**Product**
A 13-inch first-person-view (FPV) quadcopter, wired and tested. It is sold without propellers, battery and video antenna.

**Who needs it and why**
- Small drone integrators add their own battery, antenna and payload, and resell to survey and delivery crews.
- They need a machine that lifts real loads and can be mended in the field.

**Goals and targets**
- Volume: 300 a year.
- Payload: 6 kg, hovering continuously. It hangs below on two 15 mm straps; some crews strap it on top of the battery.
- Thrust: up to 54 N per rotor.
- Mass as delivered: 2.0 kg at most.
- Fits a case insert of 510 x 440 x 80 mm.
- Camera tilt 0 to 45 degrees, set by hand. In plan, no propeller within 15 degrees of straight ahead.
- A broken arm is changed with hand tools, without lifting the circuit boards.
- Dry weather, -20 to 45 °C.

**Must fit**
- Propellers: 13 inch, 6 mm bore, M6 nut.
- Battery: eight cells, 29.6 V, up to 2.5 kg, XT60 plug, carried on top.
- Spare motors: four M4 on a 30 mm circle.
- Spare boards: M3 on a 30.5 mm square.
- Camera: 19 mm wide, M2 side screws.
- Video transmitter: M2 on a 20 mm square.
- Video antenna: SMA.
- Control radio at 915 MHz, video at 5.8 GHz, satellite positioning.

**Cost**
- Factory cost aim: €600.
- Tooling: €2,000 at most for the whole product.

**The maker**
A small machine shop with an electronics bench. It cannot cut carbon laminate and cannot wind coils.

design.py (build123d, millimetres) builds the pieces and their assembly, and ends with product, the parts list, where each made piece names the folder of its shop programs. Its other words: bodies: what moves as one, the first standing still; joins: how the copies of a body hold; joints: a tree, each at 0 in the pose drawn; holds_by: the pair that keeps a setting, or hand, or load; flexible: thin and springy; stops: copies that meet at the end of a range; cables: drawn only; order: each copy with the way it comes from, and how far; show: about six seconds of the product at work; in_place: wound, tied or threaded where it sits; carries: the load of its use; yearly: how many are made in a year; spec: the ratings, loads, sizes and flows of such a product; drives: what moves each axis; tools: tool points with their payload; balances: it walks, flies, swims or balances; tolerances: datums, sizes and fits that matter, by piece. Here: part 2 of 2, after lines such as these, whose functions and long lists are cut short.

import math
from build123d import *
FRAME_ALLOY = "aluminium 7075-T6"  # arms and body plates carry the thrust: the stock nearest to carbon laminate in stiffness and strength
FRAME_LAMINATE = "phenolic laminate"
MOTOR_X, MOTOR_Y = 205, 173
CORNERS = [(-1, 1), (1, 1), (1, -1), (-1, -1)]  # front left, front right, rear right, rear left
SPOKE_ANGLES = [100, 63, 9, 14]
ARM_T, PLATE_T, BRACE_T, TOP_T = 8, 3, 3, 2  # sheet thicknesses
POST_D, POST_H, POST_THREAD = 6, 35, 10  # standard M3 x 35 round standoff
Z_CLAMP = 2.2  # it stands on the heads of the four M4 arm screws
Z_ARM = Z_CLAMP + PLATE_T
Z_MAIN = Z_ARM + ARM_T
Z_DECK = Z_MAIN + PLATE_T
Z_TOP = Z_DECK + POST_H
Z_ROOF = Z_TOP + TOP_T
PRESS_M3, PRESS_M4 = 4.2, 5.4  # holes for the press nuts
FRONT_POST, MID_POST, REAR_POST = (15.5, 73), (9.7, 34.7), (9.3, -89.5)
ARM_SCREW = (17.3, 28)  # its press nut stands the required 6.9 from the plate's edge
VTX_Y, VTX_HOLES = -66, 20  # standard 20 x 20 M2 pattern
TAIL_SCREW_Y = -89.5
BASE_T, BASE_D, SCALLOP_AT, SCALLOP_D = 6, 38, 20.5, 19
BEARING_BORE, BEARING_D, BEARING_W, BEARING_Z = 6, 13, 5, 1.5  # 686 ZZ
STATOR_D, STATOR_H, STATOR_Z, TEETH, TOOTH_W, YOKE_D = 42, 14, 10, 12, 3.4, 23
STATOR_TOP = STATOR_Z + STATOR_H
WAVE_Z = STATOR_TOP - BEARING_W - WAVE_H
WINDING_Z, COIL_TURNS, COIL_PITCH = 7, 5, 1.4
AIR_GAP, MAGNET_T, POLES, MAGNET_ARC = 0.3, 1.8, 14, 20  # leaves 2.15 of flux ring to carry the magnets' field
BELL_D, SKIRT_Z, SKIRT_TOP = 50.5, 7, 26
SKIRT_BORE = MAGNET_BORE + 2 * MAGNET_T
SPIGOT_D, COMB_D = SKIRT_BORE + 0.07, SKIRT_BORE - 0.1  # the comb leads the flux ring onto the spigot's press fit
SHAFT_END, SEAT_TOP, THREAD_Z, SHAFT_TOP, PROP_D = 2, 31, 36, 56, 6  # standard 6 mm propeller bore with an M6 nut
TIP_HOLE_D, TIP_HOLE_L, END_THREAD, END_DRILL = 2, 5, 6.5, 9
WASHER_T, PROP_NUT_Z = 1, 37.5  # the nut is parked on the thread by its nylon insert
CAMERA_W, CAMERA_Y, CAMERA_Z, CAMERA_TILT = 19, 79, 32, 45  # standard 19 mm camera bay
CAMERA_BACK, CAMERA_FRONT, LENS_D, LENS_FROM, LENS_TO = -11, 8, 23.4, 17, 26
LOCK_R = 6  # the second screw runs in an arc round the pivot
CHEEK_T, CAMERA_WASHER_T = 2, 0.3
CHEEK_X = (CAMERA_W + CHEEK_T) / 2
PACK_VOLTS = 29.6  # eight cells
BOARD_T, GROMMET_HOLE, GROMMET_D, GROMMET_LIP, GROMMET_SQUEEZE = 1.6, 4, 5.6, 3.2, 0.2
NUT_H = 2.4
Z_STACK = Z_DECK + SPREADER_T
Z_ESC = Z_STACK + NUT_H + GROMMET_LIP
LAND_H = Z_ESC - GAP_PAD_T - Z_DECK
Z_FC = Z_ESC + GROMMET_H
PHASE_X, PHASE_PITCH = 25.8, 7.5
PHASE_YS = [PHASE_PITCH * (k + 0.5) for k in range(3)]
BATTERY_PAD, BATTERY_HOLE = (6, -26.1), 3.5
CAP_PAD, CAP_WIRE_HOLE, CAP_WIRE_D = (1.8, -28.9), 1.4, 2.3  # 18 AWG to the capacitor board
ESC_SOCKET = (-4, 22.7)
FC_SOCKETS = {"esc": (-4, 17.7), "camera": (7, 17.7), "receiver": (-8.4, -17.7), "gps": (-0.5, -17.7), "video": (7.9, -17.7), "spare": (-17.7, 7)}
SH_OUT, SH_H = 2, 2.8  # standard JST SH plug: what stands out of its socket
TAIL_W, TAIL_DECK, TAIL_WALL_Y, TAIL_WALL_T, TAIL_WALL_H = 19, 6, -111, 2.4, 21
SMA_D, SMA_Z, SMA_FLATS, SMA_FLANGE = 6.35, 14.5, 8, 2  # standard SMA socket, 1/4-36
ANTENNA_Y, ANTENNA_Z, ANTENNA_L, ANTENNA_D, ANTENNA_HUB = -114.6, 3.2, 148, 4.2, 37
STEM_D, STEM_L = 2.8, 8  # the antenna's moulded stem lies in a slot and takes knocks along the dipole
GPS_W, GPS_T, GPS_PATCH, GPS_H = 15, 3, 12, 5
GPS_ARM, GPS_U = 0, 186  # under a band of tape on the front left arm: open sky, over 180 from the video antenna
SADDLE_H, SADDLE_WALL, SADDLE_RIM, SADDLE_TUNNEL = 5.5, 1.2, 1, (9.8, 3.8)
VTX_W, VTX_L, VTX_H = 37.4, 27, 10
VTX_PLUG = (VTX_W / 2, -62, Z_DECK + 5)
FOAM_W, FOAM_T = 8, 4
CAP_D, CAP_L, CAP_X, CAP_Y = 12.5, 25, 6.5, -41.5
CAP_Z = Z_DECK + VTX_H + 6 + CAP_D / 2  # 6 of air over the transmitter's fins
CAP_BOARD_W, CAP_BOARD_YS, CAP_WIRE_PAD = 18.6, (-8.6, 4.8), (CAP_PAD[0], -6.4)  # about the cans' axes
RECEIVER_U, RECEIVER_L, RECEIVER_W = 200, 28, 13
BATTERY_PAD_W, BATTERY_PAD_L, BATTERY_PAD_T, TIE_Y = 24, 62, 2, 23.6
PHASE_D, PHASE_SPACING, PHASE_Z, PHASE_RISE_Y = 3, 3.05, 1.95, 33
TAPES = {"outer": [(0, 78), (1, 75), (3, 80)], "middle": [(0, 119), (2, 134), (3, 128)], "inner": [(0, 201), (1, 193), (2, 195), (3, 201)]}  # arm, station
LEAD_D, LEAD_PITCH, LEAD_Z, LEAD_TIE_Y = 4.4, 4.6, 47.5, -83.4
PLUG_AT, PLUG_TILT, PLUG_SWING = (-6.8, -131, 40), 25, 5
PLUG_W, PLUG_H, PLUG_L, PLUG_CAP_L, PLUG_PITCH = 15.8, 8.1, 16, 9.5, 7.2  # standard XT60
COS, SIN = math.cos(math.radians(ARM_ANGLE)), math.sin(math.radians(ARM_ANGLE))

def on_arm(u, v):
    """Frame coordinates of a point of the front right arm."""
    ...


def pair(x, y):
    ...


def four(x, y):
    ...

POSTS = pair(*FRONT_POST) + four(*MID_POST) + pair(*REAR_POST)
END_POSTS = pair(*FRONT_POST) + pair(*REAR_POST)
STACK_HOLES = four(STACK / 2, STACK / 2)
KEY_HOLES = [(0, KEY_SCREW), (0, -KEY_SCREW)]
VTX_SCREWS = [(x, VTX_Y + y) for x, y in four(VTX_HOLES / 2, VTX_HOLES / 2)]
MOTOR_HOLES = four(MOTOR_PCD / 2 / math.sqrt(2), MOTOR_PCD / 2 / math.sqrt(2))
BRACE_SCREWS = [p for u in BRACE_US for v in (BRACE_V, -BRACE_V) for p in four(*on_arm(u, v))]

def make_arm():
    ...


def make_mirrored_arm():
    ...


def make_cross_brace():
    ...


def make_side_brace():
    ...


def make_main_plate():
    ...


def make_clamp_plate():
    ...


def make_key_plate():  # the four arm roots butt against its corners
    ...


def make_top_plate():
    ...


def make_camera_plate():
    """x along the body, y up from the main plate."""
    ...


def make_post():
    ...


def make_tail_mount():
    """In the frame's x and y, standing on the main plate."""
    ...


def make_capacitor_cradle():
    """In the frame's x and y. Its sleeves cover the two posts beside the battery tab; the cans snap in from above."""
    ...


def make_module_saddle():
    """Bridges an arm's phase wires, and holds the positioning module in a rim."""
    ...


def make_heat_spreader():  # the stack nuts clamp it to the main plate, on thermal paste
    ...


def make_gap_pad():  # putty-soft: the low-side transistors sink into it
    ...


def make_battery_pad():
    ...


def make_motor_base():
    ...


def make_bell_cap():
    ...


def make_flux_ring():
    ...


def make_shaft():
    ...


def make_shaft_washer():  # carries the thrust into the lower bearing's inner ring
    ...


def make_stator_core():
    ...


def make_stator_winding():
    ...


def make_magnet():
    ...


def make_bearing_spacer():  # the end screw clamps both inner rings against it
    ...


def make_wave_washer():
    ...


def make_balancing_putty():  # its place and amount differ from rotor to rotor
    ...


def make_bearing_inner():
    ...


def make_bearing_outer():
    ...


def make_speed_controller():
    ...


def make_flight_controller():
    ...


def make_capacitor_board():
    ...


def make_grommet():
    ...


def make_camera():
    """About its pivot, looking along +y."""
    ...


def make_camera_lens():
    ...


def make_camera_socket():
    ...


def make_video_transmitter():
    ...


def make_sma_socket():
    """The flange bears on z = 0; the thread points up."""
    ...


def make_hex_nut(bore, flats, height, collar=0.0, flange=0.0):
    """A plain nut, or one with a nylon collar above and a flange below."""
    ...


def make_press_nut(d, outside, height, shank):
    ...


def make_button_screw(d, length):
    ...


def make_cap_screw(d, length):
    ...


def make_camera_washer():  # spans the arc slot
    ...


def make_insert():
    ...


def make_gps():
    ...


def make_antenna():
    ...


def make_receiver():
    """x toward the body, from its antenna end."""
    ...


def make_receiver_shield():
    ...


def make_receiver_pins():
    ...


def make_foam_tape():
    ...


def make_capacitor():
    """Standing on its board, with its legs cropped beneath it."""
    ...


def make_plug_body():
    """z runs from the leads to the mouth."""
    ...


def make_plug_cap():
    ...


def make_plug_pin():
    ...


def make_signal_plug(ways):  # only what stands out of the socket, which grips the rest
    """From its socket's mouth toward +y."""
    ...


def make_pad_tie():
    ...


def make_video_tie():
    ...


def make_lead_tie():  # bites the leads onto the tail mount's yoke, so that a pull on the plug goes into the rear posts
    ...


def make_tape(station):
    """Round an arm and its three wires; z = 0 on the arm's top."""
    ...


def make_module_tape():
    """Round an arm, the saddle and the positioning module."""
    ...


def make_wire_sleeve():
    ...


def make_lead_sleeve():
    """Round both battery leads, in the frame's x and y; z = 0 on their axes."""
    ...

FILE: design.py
# ---- Places
def along_arm(k, u=0.0, v=0.0, z=Z_MAIN):
    """Upright on arm k, x toward the root."""
    (sx, sy), (x, y) = CORNERS[k], on_arm(u, v)
    return Plane((sx * x, sy * y, z), x_dir=(-sx * COS, -sy * SIN, 0), z_dir=(0, 0, 1)).location


def upright(places, z):
    return [Location((x, y, z)) for x, y in places]


def inverted(places, z):
    return [Location((x, y, z), (180, 0, 0)) for x, y in places]


def in_socket(at, z):
    return Location((*at, z + BOARD_T), (0, 0, 0 if at[1] > 0 else 180))


STATORS = [along_arm(k) for k in range(4)]
ROTORS = [Location((sx * MOTOR_X, sy * MOTOR_Y, Z_MAIN), (0, 0, angle)) for (sx, sy), angle in zip(CORNERS, SPOKE_ANGLES)]
BEARINGS = [place * Pos(0, 0, z) for place in STATORS for z in (BEARING_Z, STATOR_TOP - BEARING_W)]
CAMERA = Location((0, CAMERA_Y, CAMERA_Z))
CAMERA_SCREWS = [Location((s * (CHEEK_X + CHEEK_T / 2), CAMERA_Y, CAMERA_Z - drop), (0, s * 90, 0)) for drop in (0, LOCK_R) for s in (-1, 1)]
PLUG = Location(PLUG_AT, (0, 0, PLUG_SWING)) * Rot(90 - PLUG_TILT, 0, 0)
SMA = Location((0, TAIL_WALL_Y, Z_DECK + SMA_Z), (90, 0, 0))
CAP_BOARD = Location((0, CAP_Y, CAP_Z), (90, 0, 0))
GPS = along_arm(GPS_ARM, GPS_U)
RECEIVER = along_arm(3, RECEIVER_U, 1, Z_MAIN + FOAM_T)


# ---- Wiring
def lead(d, colour, corners, radius, first="frame"):
    """A wire along straight runs between corners, bent to a radius at each. From a moving body it hangs free round its first corner."""
    corners = [Vector(c) for c in corners]
    ways = [(b - a).normalized() for a, b in zip(corners, corners[1:])]
    through = [(corners[0], ways[0])]
    for corner, before, after in zip(corners[1:], ways, ways[1:]):
        reach = radius * math.tan(math.radians(before.get_angle(after)) / 2)
        through += [(corner - before * reach, before), (corner + after * reach, after)]
    through.append((corners[-1], ways[-1]))
    if first != "frame":
        del through[1:3]
    return {"d": d, "finish": colour + " plastic",
            "through": [[first if k == 0 else "frame", [round(c, 2) for c in at], [round(c, 3) for c in way]] for k, (at, way) in enumerate(through)]}


def loom(colours, corners, radius, first="frame", lie=None):
    """Signal wires side by side at a plug's 1 mm pitch; lie gives the way across them at the corners where the loom is twisted."""
    corners = [Vector(c) for c in corners]
    across = []
    for a, b in zip(corners, corners[1:]):
        side = Vector(0, 0, 1).cross((b - a).normalized())
        side = side.normalized() if side.length > 0.5 else across[-1]  # a steep run keeps its lie
        across.append(-side if across and side.dot(across[-1]) < -0.5 else side)
    mitres = [across[0], *[(a + b) / (1 + a.dot(b)) for a, b in zip(across, across[1:])], across[-1]]
    mitres = [Vector((lie or {}).get(k, m)) for k, m in enumerate(mitres)]
    return [lead(0.9, colour, [c + m * (k - (len(colours) - 1) / 2) for c, m in zip(corners, mitres)], radius, first) for k, colour in enumerate(colours)]


def phase_wire(k, n):  # the loops are bent by hand; here all four corners are alike
    """Wire n of motor k, from the winding along the arm and round into the speed controller's side."""
    v, x = (n - 1) * PHASE_SPACING, PHASE_X + 8.6 + (2 - n) * PHASE_SPACING
    low, high = Z_MAIN + PHASE_Z, Z_ESC + BOARD_T + PHASE_D / 2
    corners = [(*on_arm(14, v), Z_MAIN + WINDING_Z), (*on_arm(19.5, v), low), (*on_arm((MOTOR_X - v * SIN - x) / COS, v), low),
               (x, PHASE_RISE_Y, low), (x, PHASE_YS[n], high), (PHASE_X - 1, PHASE_YS[n], high)]
    return lead(PHASE_D, "black", [(CORNERS[k][0] * px, CORNERS[k][1] * py, pz) for px, py, pz in corners], 3.1 * PHASE_D)


def battery_lead(side, colour):
    x, y = side * BATTERY_PAD[0], BATTERY_PAD[1]
    cup = lambda z: tuple((PLUG * Pos(side * PLUG_PITCH / 2, 0, z)).position)
    lane = side * LEAD_PITCH / 2
    return lead(LEAD_D, colour, [(x, y, Z_ESC + BOARD_T), (lane, y - 2, LEAD_Z), (lane, REAR_POST[1] - 8, LEAD_Z), cup(-10), cup(5)], 14)


def capacitor_wire(side, colour):
    x, y, z = side * CAP_PAD[0], CAP_PAD[1], CAP_Z + CAP_WIRE_PAD[1]
    return lead(CAP_WIRE_D, colour, [(x, y, Z_ESC + BOARD_T), (x, y, z), (x, CAP_Y, z)], 3 * CAP_WIRE_D)


def out_of(socket, run):
    """Where the wires leave a plug on the flight controller, and their first corner."""
    x, y = FC_SOCKETS[socket]
    return [(x, y + math.copysign(SH_OUT + d, y), Z_FC + BOARD_T + SH_H / 2) for d in (0, run)]


def signal_wires():
    (x, y), low = ESC_SOCKET, Z_ESC + BOARD_T + SH_H / 2
    back, pins = CAMERA_Y + CAMERA_BACK - 3.5, lambda along: tuple((RECEIVER * Pos(along, 0, 1.6)).position)
    (px, py, pz), on_gps = VTX_PLUG, lambda along: tuple((GPS * Pos(GPS_W / 2 + along, 0, SADDLE_H + 2)).position)
    loop_x, loop_y, _ = out_of("gps", 3.2)[1]
    harness = loom(["red", "black", "white", "white", "white", "white", "yellow", "blue"], [*out_of("esc", 9), (x, y + SH_OUT + 4, low), (x, y + SH_OUT, low)], 3)
    camera = loom(["black", "yellow", "red"], [(0, back, CAMERA_Z + 4), (0, 56, 33), (14, 52, 31), (22.5, 44, 32), (23, 33, 34), (17, 26, 35), *reversed(out_of("camera", 4.5))], 4, "camera")
    receiver = loom(["black", "red", "yellow", "white"], [*out_of("receiver", 4), (-14.5, -27, 29.5), pins(RECEIVER_L + 5), pins(RECEIVER_L)], 3)
    gps = loom(["black"] * 4, [*out_of("gps", 3.2), (loop_x, loop_y, 43), (loop_x, 10, 43), (-18, 28, 43), on_gps(24), on_gps(0)], 3)
    video = loom(["black", "red", "yellow", "white", "black"], [*out_of("video", 3), (14.6, -29, 33), (14.6, -52, 31),
                                                                 *[(px + SH_OUT + out, py, pz + up) for out, up in ((3.4, 8), (3.4, 0), (0, 0))]], 2.8,
                 lie={2: (0, 0, 1), 3: (0, 0, 1), 4: (0.6, 1, 0), 5: (0, 1, 0)})
    coax = [lead(1.1, "black", [tuple((RECEIVER * Pos(0, 3, 0.6)).position), (-45, -60, 17.9), (-37, -71, 13), (-18, -81.5, 11), (0, -96, 11), (0, -103, Z_DECK + ANTENNA_Z),
                                (0, ANTENNA_Y + STEM_L, Z_DECK + ANTENNA_Z)], 5),
            lead(1.8, "brown", [(-4.5, VTX_Y - VTX_L / 2, Z_DECK + 6), (-3.5, -84, Z_DECK + 11), (-2.5, -90, Z_DECK + SMA_Z), (0, -98, Z_DECK + SMA_Z), (0, TAIL_WALL_Y + 8, Z_DECK + SMA_Z)], 6)]
    return harness + camera + receiver + gps + video + coax


if __name__ == "__main__":
    arm, mirrored_arm = make_arm(), make_mirrored_arm()
    cross_brace, side_brace, camera_plate, post = make_cross_brace(), make_side_brace(), make_camera_plate(), make_post()
    base, core, winding, cap, flux_ring = make_motor_base(), make_stator_core(), make_stator_winding(), make_bell_cap(), make_flux_ring()
    shaft, magnet, washer, grommet = make_shaft(), make_magnet(), make_shaft_washer(), make_grommet()
    outer_ring, inner_ring, spacer, wave_washer = make_bearing_outer(), make_bearing_inner(), make_bearing_spacer(), make_wave_washer()
    putty, gap_pad, capacitor = make_balancing_putty(), make_gap_pad(), make_capacitor()
    m3 = {length: make_button_screw(3, length) for length in (6, 8, 16, 20, 28)}
    m4x18, m4x14, m2x5, m2x6, camera_washer = make_button_screw(4, 18), make_cap_screw(4, 14), make_cap_screw(2, 5), make_cap_screw(2, 6), make_camera_washer()
    nut, lock_nut, prop_nut = make_hex_nut(3, 5.5, NUT_H), make_hex_nut(3, 5.5, NUT_H, 1.6), make_hex_nut(PROP_D, 10, 6.5, 2.5, 14)
    press_m3, press_m4 = make_press_nut(3, 6.3, 1.5, PRESS_M3), make_press_nut(4, 7.9, 2, PRESS_M4)
    tape = {name: make_tape(max(u for _, u in bands)) for name, bands in TAPES.items()}
    sleeve, pad_tie, pin = make_wire_sleeve(), make_pad_tie(), make_plug_pin()
    plug = {ways: make_signal_plug(ways) for ways in (3, 4, 5, 8)}
    assembly = Compound(children=[
        Location((0, 0, Z_MAIN)) * make_main_plate(),  # Main plate-1
        Location((0, 0, Z_CLAMP)) * make_clamp_plate(),  # Clamp plate-1
        Location((0, 0, Z_ARM)) * make_key_plate(),  # Key plate-1
        Location((0, 0, Z_TOP)) * make_top_plate(),  # Top plate-1
        *[along_arm(k, z=Z_ARM) * arm for k in (0, 2)],  # Arm
        *[along_arm(k, z=Z_ARM) * mirrored_arm for k in (1, 3)],  # Mirrored arm
        *[Location((0, 0, Z_MAIN), (0, 0, turn)) * cross_brace for turn in (0, 180)],  # Cross brace
        *[Location((0, 0, Z_MAIN), (0, 0, turn)) * side_brace for turn in (0, 180)],  # Side brace
        *[Plane.YZ.offset(s * CHEEK_X - CHEEK_T / 2).location * Pos(0, Z_DECK) * camera_plate for s in (-1, 1)],  # Camera plate
        *[place * post for place in upright(POSTS, Z_DECK)],  # Post
        *[place * press_m4 for place in upright(four(*ARM_SCREW), Z_DECK)],  # Arm press nut
        *[place * press_m3 for place in upright(KEY_HOLES, Z_DECK)],  # Key press nut
        *[place * m4x18 for place in inverted(four(*ARM_SCREW), Z_CLAMP)],  # Arm screw
        *[place * m3[20] for place in inverted(four(*MID_POST), Z_CLAMP)],  # Root screw
        *[place * m3[16] for place in inverted(KEY_HOLES, Z_CLAMP)],  # Key screw
        *[place * m3[8] for place in inverted(END_POSTS, Z_MAIN)],  # Post screw
        *[place * m3[8] for place in upright(POSTS, Z_ROOF)],  # Top screw
        *[place * m3[16] for place in upright(BRACE_SCREWS, Z_MAIN + BRACE_T)],  # Brace screw
        *[place * Rot(0, 0, 7) * lock_nut for place in inverted(BRACE_SCREWS, Z_ARM)],  # Brace nut
        *[place * base for place in STATORS],  # Motor base
        *[place * core for place in STATORS],  # Stator core
        *[place * winding for place in STATORS],  # Stator winding
        *[place * outer_ring for place in BEARINGS],  # Bearing outer ring
        *[place * inner_ring for place in BEARINGS],  # Bearing inner ring
        *[place * Pos(0, 0, BEARING_Z + BEARING_W) * spacer for place in ROTORS],  # Bearing spacer
        *[place * Pos(0, 0, WAVE_Z) * wave_washer for place in STATORS],  # Wave washer
        *[place * screw * m4x14 for place in STATORS for screw in inverted(MOTOR_HOLES, -ARM_T)],  # Motor screw
        *[place * cap for place in ROTORS],  # Bell cap
        *[place * flux_ring for place in ROTORS],  # Flux ring
        *[place * Rot(0, 0, 360 * k / POLES - MAGNET_ARC / 2) * magnet for place in ROTORS for k in range(POLES)],  # Magnet
        *[place * putty for place in ROTORS],  # Balancing putty
        *[place * shaft for place in ROTORS],  # Shaft
        *[place * Pos(0, 0, BEARING_Z - WASHER_T) * washer for place in ROTORS],  # Shaft washer
        *[place * Location((0, 0, BEARING_Z - WASHER_T), (180, 0, 0)) * m3[6] for place in ROTORS],  # Shaft screw
        *[place * Pos(0, 0, PROP_NUT_Z) * prop_nut for place in ROTORS],  # Propeller nut
        *[place * sleeve for place in STATORS],  # Wire sleeve
        *[along_arm(k, u) * tape["outer"] for k, u in TAPES["outer"]],  # Outer tape
        *[along_arm(k, u) * tape["middle"] for k, u in TAPES["middle"]],  # Middle tape
        *[along_arm(k, u) * tape["inner"] for k, u in TAPES["inner"]],  # Inner tape
        *[place * m3[28] for place in inverted(STACK_HOLES, Z_MAIN)],  # Stack screw
        Location((0, 0, Z_DECK)) * make_heat_spreader(),  # Heat spreader-1
        *[Location((0, 0, Z_DECK + LAND_H), (0, 0, turn)) * gap_pad for turn in (0, 180)],  # Gap pad
        *[place * nut for place in upright(STACK_HOLES, Z_STACK)],  # Stack nut
        *[place * grommet for z in (Z_ESC, Z_FC) for place in upright(STACK_HOLES, z - GROMMET_LIP)],  # Grommet
        Location((0, 0, Z_ESC)) * make_speed_controller(),  # Speed controller-1
        Location((0, 0, Z_FC)) * make_flight_controller(),  # Flight controller-1
        *[place * lock_nut for place in upright(STACK_HOLES, Z_FC + BOARD_T + GROMMET_LIP - GROMMET_SQUEEZE)],  # Stack lock nut
        Location((0, 0, Z_DECK)) * make_capacitor_cradle(),  # Capacitor cradle-1
        CAP_BOARD * make_capacitor_board(),  # Capacitor board-1
        *[CAP_BOARD * place * capacitor for place in upright(pair(CAP_X, 0), BOARD_T)],  # Capacitor
        *[place * plug[8] for place in (in_socket(ESC_SOCKET, Z_ESC), in_socket(FC_SOCKETS["esc"], Z_FC))],  # Harness plug
        in_socket(FC_SOCKETS["camera"], Z_FC) * plug[3],  # Camera plug-1
        *[in_socket(FC_SOCKETS[name], Z_FC) * plug[4] for name in ("receiver", "gps")],  # Radio plug
        CAMERA * make_camera(),  # Camera-1
        CAMERA * make_camera_lens(),  # Camera lens-1
        CAMERA * make_camera_socket(),  # Camera socket-1
        *[place * camera_washer for place in CAMERA_SCREWS],  # Camera washer
        *[place * Pos(0, 0, CAMERA_WASHER_T) * m2x5 for place in CAMERA_SCREWS],  # Camera screw
        Location((0, VTX_Y, Z_DECK)) * make_video_transmitter(),  # Video transmitter-1
        *[place * m2x6 for place in inverted(VTX_SCREWS, Z_MAIN)],  # Transmitter screw
        *[place * plug[5] for place in (Location(VTX_PLUG, (0, 0, -90)) * Pos(0, 0, -SH_H / 2), in_socket(FC_SOCKETS["video"], Z_FC))],  # Transmitter plug
        Location((0, VTX_Y, Z_MAIN)) * make_video_tie(),  # Transmitter tie-1
        Location((0, 0, Z_DECK)) * make_tail_mount(),  # Tail mount-1
        Location((0, TAIL_SCREW_Y, Z_DECK), (180, 0, 0)) * make_insert(),  # Tail insert-1
        Location((0, TAIL_SCREW_Y, Z_MAIN), (180, 0, 0)) * m3[8],  # Tail screw-1
        SMA * make_sma_socket(),  # Antenna socket-1
        SMA * Pos(0, 0, TAIL_WALL_T) * make_hex_nut(SMA_D, SMA_FLATS, 2),  # Antenna socket nut-1
        Location((0, ANTENNA_Y, Z_DECK + ANTENNA_Z), (0, 90, 0)) * make_antenna(),  # Receiver antenna-1
        GPS * make_module_saddle(),  # Module saddle-1
        GPS * Pos(0, 0, SADDLE_H) * make_gps(),  # Positioning module-1
        GPS * make_module_tape(),  # Module tape-1
        RECEIVER * make_receiver(),  # Receiver-1
        RECEIVER * make_receiver_shield(),  # Receiver shield-1
        RECEIVER * make_receiver_pins(),  # Receiver pins-1
        along_arm(3, RECEIVER_U + 21, 3.5) * make_foam_tape(),  # Foam tape-1
        Location((0, 0, Z_ROOF)) * make_battery_pad(),  # Battery pad-1
        *[Location((0, s * TIE_Y, Z_TOP)) * pad_tie for s in (1, -1)],  # Pad tie
        Location((0, 0, LEAD_Z)) * make_lead_sleeve(),  # Lead sleeve-1
        Location((0, LEAD_TIE_Y, LEAD_Z)) * make_lead_tie(),  # Lead tie-1
        PLUG * make_plug_body(),  # Battery plug-1
        PLUG * make_plug_cap(),  # Battery plug cap-1
        *[PLUG * Pos(*at) * pin for at in pair(PLUG_PITCH / 2, 0)],  # Battery plug pin
    ])


def copies(name, first, last=None):
    """The names of copies first to last, or 1 to first."""
    return [f"{name}-{k}" for k in (range(first, last + 1) if last else range(1, first + 1))]


def put(names, way, travel=40):
    return {"put": [names] if isinstance(names, str) else names, "from": list(way), "travel": travel}


def tapped(d, pitch, start, end, male=False):
    return {"male": male, "d": d, "pitch": pitch, "from": list(start), "to": list(end)}


ABOVE, BELOW = (0, 0, 1), (0, 0, -1)
ROTOR_NAMES = ["front left rotor", "front right rotor", "rear right rotor", "rear left rotor"]
SPIN = [-1, 1, -1, 1]
ARMS = ["Arm-1", "Mirrored arm-1", "Arm-2", "Mirrored arm-2"]
# Under a rotor's full 54 N an arm bears 102 MPa of the alloy's 500 and rises 5.6 mm (a solid carbon one: 5.5); its first mode is at 29 Hz.
# The clamp's lobes then bear 120 MPa, and the top plate 100.
ALLOY = {"material": FRAME_ALLOY, "finish": "black anodised"}
LAMINATE = {"material": FRAME_LAMINATE, "finish": "#26272a plastic"}
BLACK_STEEL = {"finish": "blackened steel"}
STATOR_UNIT = "wound stator 4214, 12 slots, 440 rpm/V, 50 A"
CAMERA_UNIT = "FPV camera 19 mm, low light, 1500 lines, 5 V 0.6 W"
RECEIVER_UNIT = "radio receiver 915 MHz, 5 V 0.5 W"
PLUG_UNIT = "battery plug XT60H, male, 60 A, 180 A for seconds"
SMA_UNIT = "SMA bulkhead socket with nut and pigtail"


def magnets(n):
    return copies("Magnet", POLES * (n - 1) + 1, POLES * n)


def motor_steps(n):
    bearing = lambda k: [f"Bearing outer ring-{k}", f"Bearing inner ring-{k}"]
    return [
        {"group": f"rotor {n}", "steps": [{"put": [f"Bell cap-{n}"]}, put(f"Shaft-{n}", BELOW, 60), put(f"Flux ring-{n}", BELOW), put(magnets(n), BELOW),
                                         {"put": [f"Balancing putty-{n}"], "in_place": "poured"}]},  # spun on a balancer, and trimmed with putty to G6.3: 0.4 g mm
        {"group": f"motor {n}", "steps": [{"put": [f"Motor base-{n}"]}, put(bearing(2 * n - 1), BELOW), put(f"Bearing spacer-{n}", ABOVE),
                                         put(f"Wave washer-{n}", ABOVE), put(bearing(2 * n), ABOVE),
                                         put([f"Stator core-{n}", f"Stator winding-{n}"], ABOVE), put(f"@rotor {n}", ABOVE),
                                         put(f"Shaft washer-{n}", BELOW), put(f"Shaft screw-{n}", BELOW)]},
        put(f"@motor {n}", ABOVE), put(copies("Motor screw", 4 * n - 3, 4 * n), BELOW)]


def camera_side(n, way):
    return [put(f"Camera plate-{n}", way), *[put([f"{name}-{n}", f"{name}-{n + 2}"], way) for name in ("Camera washer", "Camera screw")]]


def motor_joins(n):
    return [[f"Stator core-{n}", f"Motor base-{n}", "glue"], [f"Shaft-{n}", f"Bell cap-{n}", "press"],
            [f"Flux ring-{n}", f"Bell cap-{n}", "press"],  # with heat-resistant retaining compound
            [f"Bearing outer ring-{2 * n - 1}", f"Motor base-{n}", "press"], *[[name, f"Flux ring-{n}", "glue"] for name in (*magnets(n), f"Balancing putty-{n}")]]


def locked_screws(n):
    """The screws of corner n that turn or shake, each with what it goes into."""
    return [(f"Shaft screw-{n}", f"Shaft-{n}"), (f"Arm screw-{n}", f"Arm press nut-{n}"), (f"Root screw-{n}", f"Post-{n + 2}"), (f"Post screw-{n}", f"Post-{n if n < 3 else n + 4}"),
            *[(name, f"Motor base-{n}") for name in copies("Motor screw", 4 * n - 3, 4 * n)]]


product = {
    "name": "13-inch braced FPV quadcopter",
    "yearly": 300,
    "pieces": {
        "Main plate": {"folder": "main_plate", **ALLOY},
        "Clamp plate": {"folder": "clamp_plate", **ALLOY},
        "Key plate": {"folder": "key_plate", **LAMINATE},
        "Top plate": {"folder": "top_plate", **ALLOY},
        "Arm": {"folder": "arm", **ALLOY},
        "Mirrored arm": {"folder": "mirrored_arm", **ALLOY},
        "Cross brace": {"folder": "cross_brace", **LAMINATE},
        "Side brace": {"folder": "side_brace", **LAMINATE},
        "Camera plate": {"folder": "camera_plate", **LAMINATE},
        "Post": {"bought": "aluminium round standoff M3 x 35, tapped at both ends, outside 6", "material": "aluminium", "finish": "black anodised", "grams": 2.3,
                 "threads": [tapped(3, 0.5, (0, 0, 0), (0, 0, POST_THREAD)), tapped(3, 0.5, (0, 0, POST_H), (0, 0, POST_H - POST_THREAD))]},
        "Tail mount": {"folder": "tail_mount", "material": "PA12", "finish": "black plastic"},
        "Capacitor cradle": {"folder": "capacitor_cradle", "material": "PA12", "finish": "black plastic"},
        "Module saddle": {"folder": "module_saddle", "material": "PA12", "finish": "black plastic"},
        "Heat spreader": {"folder": "heat_spreader", "material": "aluminium 6061-T6", "finish": "black anodised"},
        "Gap pad": {"folder": "gap_pad", "material": "silicone", "finish": "dark grey rubber"},  # ceramic-filled, 6 W/m K
        "Battery pad": {"folder": "battery_pad", "material": "rubber", "finish": "black rubber"},
        "Motor base": {"folder": "motor_base", "material": "aluminium 7075-T6", "finish": "black anodised",
                       "threads": [tapped(4, 0.7, (x, y, 0), (x, y, BASE_T)) for x, y in MOTOR_HOLES]},
        "Bell cap": {"folder": "bell_cap", "material": "aluminium 7075-T6", "finish": "black anodised"},
        "Flux ring": {"folder": "flux_ring", "material": "mild steel S235", "finish": "black paint"},
        "Shaft": {"folder": "shaft", "material": "stainless steel 420", "finish": "stainless steel",
                  "threads": [tapped(PROP_D, 1, (0, 0, SHAFT_TOP), (0, 0, THREAD_Z), True), tapped(3, 0.5, (0, 0, SHAFT_END), (0, 0, SHAFT_END + END_THREAD))]},
        "Shaft washer": {"folder": "shaft_washer", "material": "brass C360", "finish": "brass"},
        "Bearing spacer": {"folder": "bearing_spacer", "material": "brass C360", "finish": "brass"},
        "Speed controller": {"folder": "speed_controller", "material": "FR4", "finish": "black plastic"},
        "Flight controller": {"folder": "flight_controller", "material": "FR4", "finish": "black plastic"},
        "Capacitor board": {"folder": "capacitor_board", "material": "FR4", "finish": "black plastic"},
        "Stator core": {"bought": STATOR_UNIT, "material": "electrical steel", "finish": "#2c3a30 paint", "grams": 74},
        "Stator winding": {"bought": STATOR_UNIT, "material": "copper", "finish": "copper", "grams": 52},
        "Magnet": {"bought": "arc magnet N52SH, 14 x 8 x 1.8", "material": "neodymium", "finish": "nickel", "grams": 1.45},
        "Bearing outer ring": {"bought": "BEARING 686"},
        "Bearing inner ring": {"bought": "BEARING 686"},
        "Wave washer": {"bought": "wave spring washer for bearing 624, 12.6 x 10 x 0.2, 15 N", "material": "spring steel", "finish": "bright steel", "grams": 0.07, "flexible": True},
        "Balancing putty": {"bought": "two-part epoxy resin balancing putty", "material": "resin", "finish": "#2050a0 plastic", "grams": 0.04},
        "Propeller nut": {"bought": "flanged nylon-insert lock nut M6, DIN 6926", "material": "steel", **BLACK_STEEL, "grams": 4, "threads": [tapped(PROP_D, 1, (0, 0, 0), (0, 0, 9))]},
        "Arm press nut": {"bought": "CLINCH M4", **BLACK_STEEL},
        "Key press nut": {"bought": "CLINCH M3", **BLACK_STEEL},
        "Arm screw": {"bought": "ISO7380 M4x18", **BLACK_STEEL},
        "Root screw": {"bought": "ISO7380 M3x20", **BLACK_STEEL},
        "Key screw": {"bought": "ISO7380 M3x16", **BLACK_STEEL},
        "Post screw": {"bought": "ISO7380 M3x8", **BLACK_STEEL},
        "Top screw": {"bought": "ISO7380 M3x8", **BLACK_STEEL},
        "Tail screw": {"bought": "ISO7380 M3x8", **BLACK_STEEL},
        "Brace screw": {"bought": "ISO7380 M3x16", **BLACK_STEEL},
        "Brace nut": {"bought": "ISO10511 M3", **BLACK_STEEL},
        "Motor screw": {"bought": "ISO4762 M4x14", **BLACK_STEEL},
        "Shaft screw": {"bought": "ISO7380 M3x6", **BLACK_STEEL},
        "Stack screw": {"bought": "ISO7380 M3x28", **BLACK_STEEL},
        "Stack nut": {"bought": "ISO4032 M3"},
        "Stack lock nut": {"bought": "ISO10511 M3", **BLACK_STEEL},
        "Camera screw": {"bought": "ISO4762 M2x5", **BLACK_STEEL},  # with a nylon locking patch
        "Camera washer": {"bought": "ISO7089 M2", **BLACK_STEEL},
        "Transmitter screw": {"bought": "ISO4762 M2x6", **BLACK_STEEL},
        "Tail insert": {"bought": "INSERT M3x4"},
        "Grommet": {"bought": "damping grommet M3 x 8 for a 4 mm hole in a 1.6 mm board", "material": "silicone", "finish": "#5a2328 rubber", "grams": 0.1},
        "Capacitor": {"bought": "polymer electrolytic capacitor 680 uF 50 V, 12 mOhm, 7 A ripple, 12.5 x 25", "material": "aluminium", "finish": "#14281e plastic", "grams": 4.5},
        "Camera": {"bought": CAMERA_UNIT, "material": "aluminium", "finish": "black paint", "grams": 13,
                   "threads": [tapped(2, 0.4, (s * CAMERA_W / 2, 0, -drop), (s * (CAMERA_W / 2 - 4), 0, -drop)) for s in (-1, 1) for drop in (0, LOCK_R)]},
        "Camera lens": {"bought": CAMERA_UNIT, "material": "glass", "finish": "clear", "grams": 2},
        "Camera socket": {"bought": CAMERA_UNIT, "material": "PA6", "finish": "white plastic", "grams": 0.1},  # with its plug in it
        "Video transmitter": {"bought": "video transmitter 5.8 GHz, 3 W output, 7 to 28 V, in a finned case", "material": "aluminium", "finish": "black anodised", "grams": 22,
                              "threads": [tapped(2, 0.4, (x, y, 0), (x, y, 4)) for x, y in four(VTX_HOLES / 2, VTX_HOLES / 2)]},
        "Antenna socket": {"bought": SMA_UNIT, "material": "brass", "finish": "gold", "grams": 3, "threads": [tapped(SMA_D, 0.706, (0, 0, 0), (0, 0, 11), True)]},
        "Antenna socket nut": {"bought": SMA_UNIT, "material": "brass", "finish": "gold", "grams": 0.4, "threads": [tapped(SMA_D, 0.706, (0, 0, 0), (0, 0, 2))]},
        "Receiver antenna": {"bought": "T dipole antenna 915 MHz", "material": "PVC", "finish": "black plastic", "grams": 3.5},
        "Positioning module": {"bought": "satellite positioning module 15 x 15, 5 V 0.15 W", "material": "ceramic", "finish": "black plastic", "grams": 3},
        "Receiver": {"bought": RECEIVER_UNIT, "material": "FR4", "finish": "black plastic", "grams": 1.6},
        "Receiver shield": {"bought": RECEIVER_UNIT, "material": "steel", "finish": "nickel", "grams": 0.5},
        "Receiver pins": {"bought": RECEIVER_UNIT, "material": "brass", "finish": "gold", "grams": 0.2},
        "Foam tape": {"bought": "double-sided foam tape 8 x 8 x 4", "material": "foam", "finish": "black rubber", "grams": 0.1},
        "Battery plug": {"bought": PLUG_UNIT, "material": "PA6", "finish": "#fcb018 plastic", "grams": 1.6},
        "Battery plug cap": {"bought": PLUG_UNIT, "material": "PA6", "finish": "#2e2e2e plastic", "grams": 0.8},
        "Battery plug pin": {"bought": PLUG_UNIT, "material": "brass", "finish": "gold", "grams": 1.2},
        **{name: {"bought": f"keyed plug JST SHR-0{ways}V-S-B, 50 V 1 A", "material": "PA6", "finish": "white plastic", "grams": 0.1}
           for name, ways in (("Harness plug", 8), ("Camera plug", 3), ("Radio plug", 4), ("Transmitter plug", 5))},
        "Pad tie": {"bought": "cable tie 2.5 x 100, nylon, 80 N", "material": "pa66", "finish": "white plastic", "grams": 0.3, "flexible": True},
        "Lead tie": {"bought": "cable tie 2.5 x 100, nylon, 80 N", "material": "pa66", "finish": "black plastic", "grams": 0.2, "flexible": True},
        "Transmitter tie": {"bought": "cable tie 2.5 x 160, nylon, 80 N", "material": "pa66", "finish": "black plastic", "grams": 0.4, "flexible": True},
        "Wire sleeve": {"bought": "heat-shrink sleeve 9 mm, 33 long", "material": "rubber", "finish": "black rubber", "grams": 0.4},
        "Lead sleeve": {"bought": "self-adhesive woven polyester harness sleeve, 0.25 thick, 52 long", "material": "fabric", "finish": "black rubber", "grams": 0.3},
        **{f"{name.capitalize()} tape": {"bought": "adhesive cloth tape 11 mm", "material": "fabric", "finish": "black rubber", "grams": 0.2} for name in (*TAPES, "module")},
    },
    "bodies": {
        "frame": ["Main plate-1"],
        **{name: [f"{piece}-{n}" for piece in ("Bell cap", "Flux ring", "Shaft", "Bearing spacer", "Shaft washer", "Shaft screw", "Balancing putty", "Propeller nut")]
           + copies("Bearing inner ring", 2 * n - 1, 2 * n) + magnets(n) for n, name in enumerate(ROTOR_NAMES, 1)},
        "camera": ["Camera-1", "Camera lens-1", "Camera socket-1", *copies("Camera screw", 4), *copies("Camera washer", 4)],
    },
    "joins": [
        *[join for n in range(1, 5) for join in motor_joins(n)],
        *[[*screw, "glue"] for n in range(1, 5) for screw in locked_screws(n)],  # thread lock that a key undoes
        *[[f"Key screw-{n}", f"Key press nut-{n}", "glue"] for n in (1, 2)],  # likewise
        *[[name, "Main plate-1", "press"] for name in copies("Arm press nut", 4) + copies("Key press nut", 2)],  # hardened nuts, for sheet to 90 HRB, clinched after anodising
        *[[name, "Speed controller-1", "snap"] for name in copies("Grommet", 4)],  # grommets are squeezed through their holes
        *[[name, "Flight controller-1", "snap"] for name in copies("Grommet", 5, 8)],
        *[[f"{name.capitalize()} tape-{n}", ARMS[k], "glue"] for name, bands in TAPES.items() for n, (k, _) in enumerate(bands, 1)],
        *[[name, "Heat spreader-1", "glue"] for name in copies("Gap pad", 2)],
        *[join for name in copies("Capacitor", 2) for join in ([name, "Capacitor board-1", "solder"], [name, "Capacitor cradle-1", "snap"])],
        ["Tail insert-1", "Tail mount-1", "press"],  # knurled and set with heat
        ["Receiver antenna-1", "Tail mount-1", "snap"],
        ["Module saddle-1", ARMS[GPS_ARM], "glue"],
        ["Positioning module-1", "Module saddle-1", "glue"],
        ["Module tape-1", ARMS[GPS_ARM], "glue"],
        ["Foam tape-1", ARMS[3], "glue"],
        ["Receiver-1", "Foam tape-1", "glue"],
        ["Battery pad-1", "Top plate-1", "glue"],
        *[[name, "Top plate-1", "tie"] for name in copies("Pad tie", 2)],
        ["Transmitter tie-1", "Video transmitter-1", "tie"],
        ["Lead tie-1", "Tail mount-1", "tie"],
        ["Lead tie-1", "Lead sleeve-1", "tie"],
    ],

    # The flux ring's seat stays tight in frost.
    "tolerances": {name: {"features": [{"at": [d / 2, 0, (STATOR_TOP + SKIRT_TOP) / 2], "size": band}]}
                   for name, d, band in (("Bell cap", SPIGOT_D, "js7"), ("Flux ring", SKIRT_BORE, "JS7"))},
    "joints": [
        *[{"name": name, "type": "hinge", "on": "frame", "moves": name, "at": [sx * MOTOR_X, sy * MOTOR_Y, Z_MAIN + STATOR_Z], "axis": [0, 0, 1]} for name, (sx, sy) in zip(ROTOR_NAMES, CORNERS)],
        {"name": "camera tilt", "type": "hinge", "on": "frame", "moves": "camera", "at": [0, CAMERA_Y, CAMERA_Z], "axis": [1, 0, 0], "range": [0, CAMERA_TILT],
         "holds_by": ["Camera plate-1", "Camera-1"]},
    ],
    "stops": [{"joint": "camera tilt", "at": at, "between": ["Camera screw-3", "Camera plate-1"]} for at in (0, CAMERA_TILT)],
    # Direct drive: 0.0217 N m an ampere, 30 A rated and 49.5 A at peak; 440 rpm/V on 29.6 V is 13,000 rpm.
    "drives": [{"joint": name, "by": [f"Stator core-{n}", magnets(n)[0]], "rated": 0.65, "peak": 1.07, "speed": 78000, "brake": False} for n, name in enumerate(ROTOR_NAMES, 1)],
    "tools": [{"on": "Clamp plate-1", "at": [0, 0, Z_CLAMP], "payload_kg": 6}],  # the load hangs below the rotors, on its own straps through the clamp plate's slots
    "balances": True,
    # Rails
    #   29.6 V (33.6 V full): eight-cell pack, through the XT60 and the red and black 12 AWG leads to the speed controller.
    #     The pack gives 17 A in a hover without payload, 62 A with the full 6 kg, 93 A at four motors' rated torque and 198 A at their peak.
    #     The plug is the limit: the flight controller reads the shunts (12.5 mV an ampere) and the voltage, and its firmware must hold the sum
    #     to 180 A for seconds and to a loaded hover's current beyond them, and warn of a low pack
    #     Such aircraft have no fuse. The keyed plug is the only isolator; the radio's arming switch and a lost link stop the motors.
    #     Two polymer capacitors on their own board, on two 18 AWG wires, take 14 A of ripple; a surge diode holds the bus under 58 V.
    #   12 V 0.3 A and 3.3 V 0.3 A: converters on the speed controller, for its gate drivers and its processors.
    #   10 V 2 A and 5 V 3 A: converters on the flight controller, fed by the eight-way harness.
    #   4.5 V 1 A: from 5 V or from USB, each through its own diode; 3.3 V 0.6 A from it, for processor, gyro and barometer. A surge array guards the USB lines.
    # Loads
    #   Each motor: a bridge of six 100 A transistors with its own driver and processor; three 16 AWG silicone wires, 49.5 A at peak.
    #     No brake and no encoder: the bridge slows it, and its back-EMF is read on the same wires.
    #   Speed controller: four throttle signals, current and telemetry on the eight-way harness. At rated torque it loses 29 W, which go through
    #     the gap pads and the heat spreader into the frame and the arms under the propellers: 1.5 K/W, a rise of 43 K.
    #   Camera: 5 V 0.12 A and video to the on-screen display, three wires. Video transmitter: 10 V 1 A, video and serial port 3, five wires; coax to the SMA socket.
    #   Receiver: 4.5 V 0.1 A and serial port 1, four wires; coax to the dipole. Positioning module: 4.5 V 0.03 A and serial port 6, four wires.
    #     The spare socket, serial port 4, has the same four pins and 4.5 V, so a lead in the wrong socket comes to no harm.
    "cables": [*[phase_wire(k, n) for k in range(4) for n in range(3)], battery_lead(-1, "red"), battery_lead(1, "black"),
               capacitor_wire(-1, "red"), capacitor_wire(1, "black"), *signal_wires()],
    "order": [
        {"put": ["Main plate-1"]},
        put(copies("Arm press nut", 4) + copies("Key press nut", 2), ABOVE),
        put(copies("Stack screw", 4), BELOW), put("Heat spreader-1", ABOVE), put(copies("Stack nut", 4), ABOVE),
        put("Key plate-1", BELOW), *[put(name, BELOW) for name in ARMS], put("Clamp plate-1", BELOW),
        put(copies("Arm screw", 4) + copies("Key screw", 2), BELOW),
        put(copies("Post", 8), ABOVE), put(copies("Root screw", 4) + copies("Post screw", 4), BELOW),
        put(copies("Cross brace", 2) + copies("Side brace", 2), ABOVE), put(copies("Brace screw", 16), ABOVE), put(copies("Brace nut", 16), BELOW),
        *[step for n in range(1, 5) for step in motor_steps(n)],
        {"put": copies("Wire sleeve", 4), "in_place": "threaded"},
        {"group": "speed controller", "steps": [{"put": ["Speed controller-1"]}, put(copies("Grommet", 4), ABOVE)]},
        put("Video transmitter-1", ABOVE), put(copies("Transmitter screw", 4), BELOW), {"put": ["Transmitter tie-1"], "in_place": "tied"},
        put("Capacitor cradle-1", ABOVE), put(copies("Gap pad", 2), ABOVE), put("@speed controller", ABOVE),
        {"group": "capacitors", "steps": [{"put": ["Capacitor board-1"]}, put(copies("Capacitor", 2), (0, -1, 0))]}, put("@capacitors", ABOVE),
        {"group": "flight controller", "steps": [{"put": ["Flight controller-1"]}, put(copies("Grommet", 5, 8), ABOVE)]},
        put("@flight controller", ABOVE), put(copies("Stack lock nut", 4), ABOVE),
        put("Module saddle-1", ABOVE), put("Positioning module-1", ABOVE),
        {"put": [*(f"{name.capitalize()} tape-{n + 1}" for name, bands in TAPES.items() for n in range(len(bands))), "Module tape-1"], "in_place": "wound"},
        {"group": "tail", "steps": [{"put": ["Tail mount-1"]}, put("Tail insert-1", BELOW), put("Receiver antenna-1", BELOW),
                                    put("Antenna socket-1", (0, 1, 0)), put("Antenna socket nut-1", (0, -1, 0))]},
        put("@tail", ABOVE), put("Tail screw-1", BELOW),
        put("Foam tape-1", ABOVE), put(["Receiver-1", "Receiver shield-1", "Receiver pins-1"], ABOVE),
        {"group": "camera", "steps": [{"put": ["Camera-1", "Camera lens-1", "Camera socket-1"]}, *camera_side(1, (-1, 0, 0)), *camera_side(2, (1, 0, 0))]},
        put("@camera", ABOVE, 50),
        put(copies("Harness plug", 2) + ["Camera plug-1"], (0, 1, 0), 4), put(copies("Radio plug", 2) + ["Transmitter plug-2"], (0, -1, 0), 4), put("Transmitter plug-1", (1, 0, 0), 4),
        put(["Battery plug-1", "Battery plug cap-1", *copies("Battery plug pin", 2)], (0, -1, 0)), {"put": ["Lead sleeve-1"], "in_place": "wound"}, {"put": ["Lead tie-1"], "in_place": "tied"},
        put("Top plate-1", ABOVE), put(copies("Top screw", 8), ABOVE),
        put("Battery pad-1", ABOVE), {"put": copies("Pad tie", 2), "in_place": "tied"},
        put(copies("Propeller nut", 4), ABOVE),
    ],
    "show": [
        {"move": {"camera tilt": 30}, "seconds": 1},
        {"move": {name: 360 * way for name, way in zip(ROTOR_NAMES, SPIN)}, "seconds": 1},
        {"move": {name: 2520 * way for name, way in zip(ROTOR_NAMES, SPIN)}, "seconds": 3, "steady": True},
        {"move": {"camera tilt": 0}, "seconds": 1},
    ],
    # At full thrust, 2.2 g: the pad bears the 2.5 kg battery even with the 6 kg payload on top of it; the clamp plate bears the payload.
    "carries": [{"on": ["Battery pad-1"], "newtons": 182}, {"on": ["Clamp plate-1"], "newtons": 130}],
    "spec": {
        "grams": 1600,
        "size": [463, 398, None],
        "volts": PACK_VOLTS,
        "mates": [["Shaft-1", "M6"], ["Arm-1", "PCD 30"], ["Main plate-1", "holes 30.5"]],
        "loads": [{"on": "Motor base-1", "newtons": 54, "way": [0, 0, 1]}],  # a rotor's full thrust
    },
}
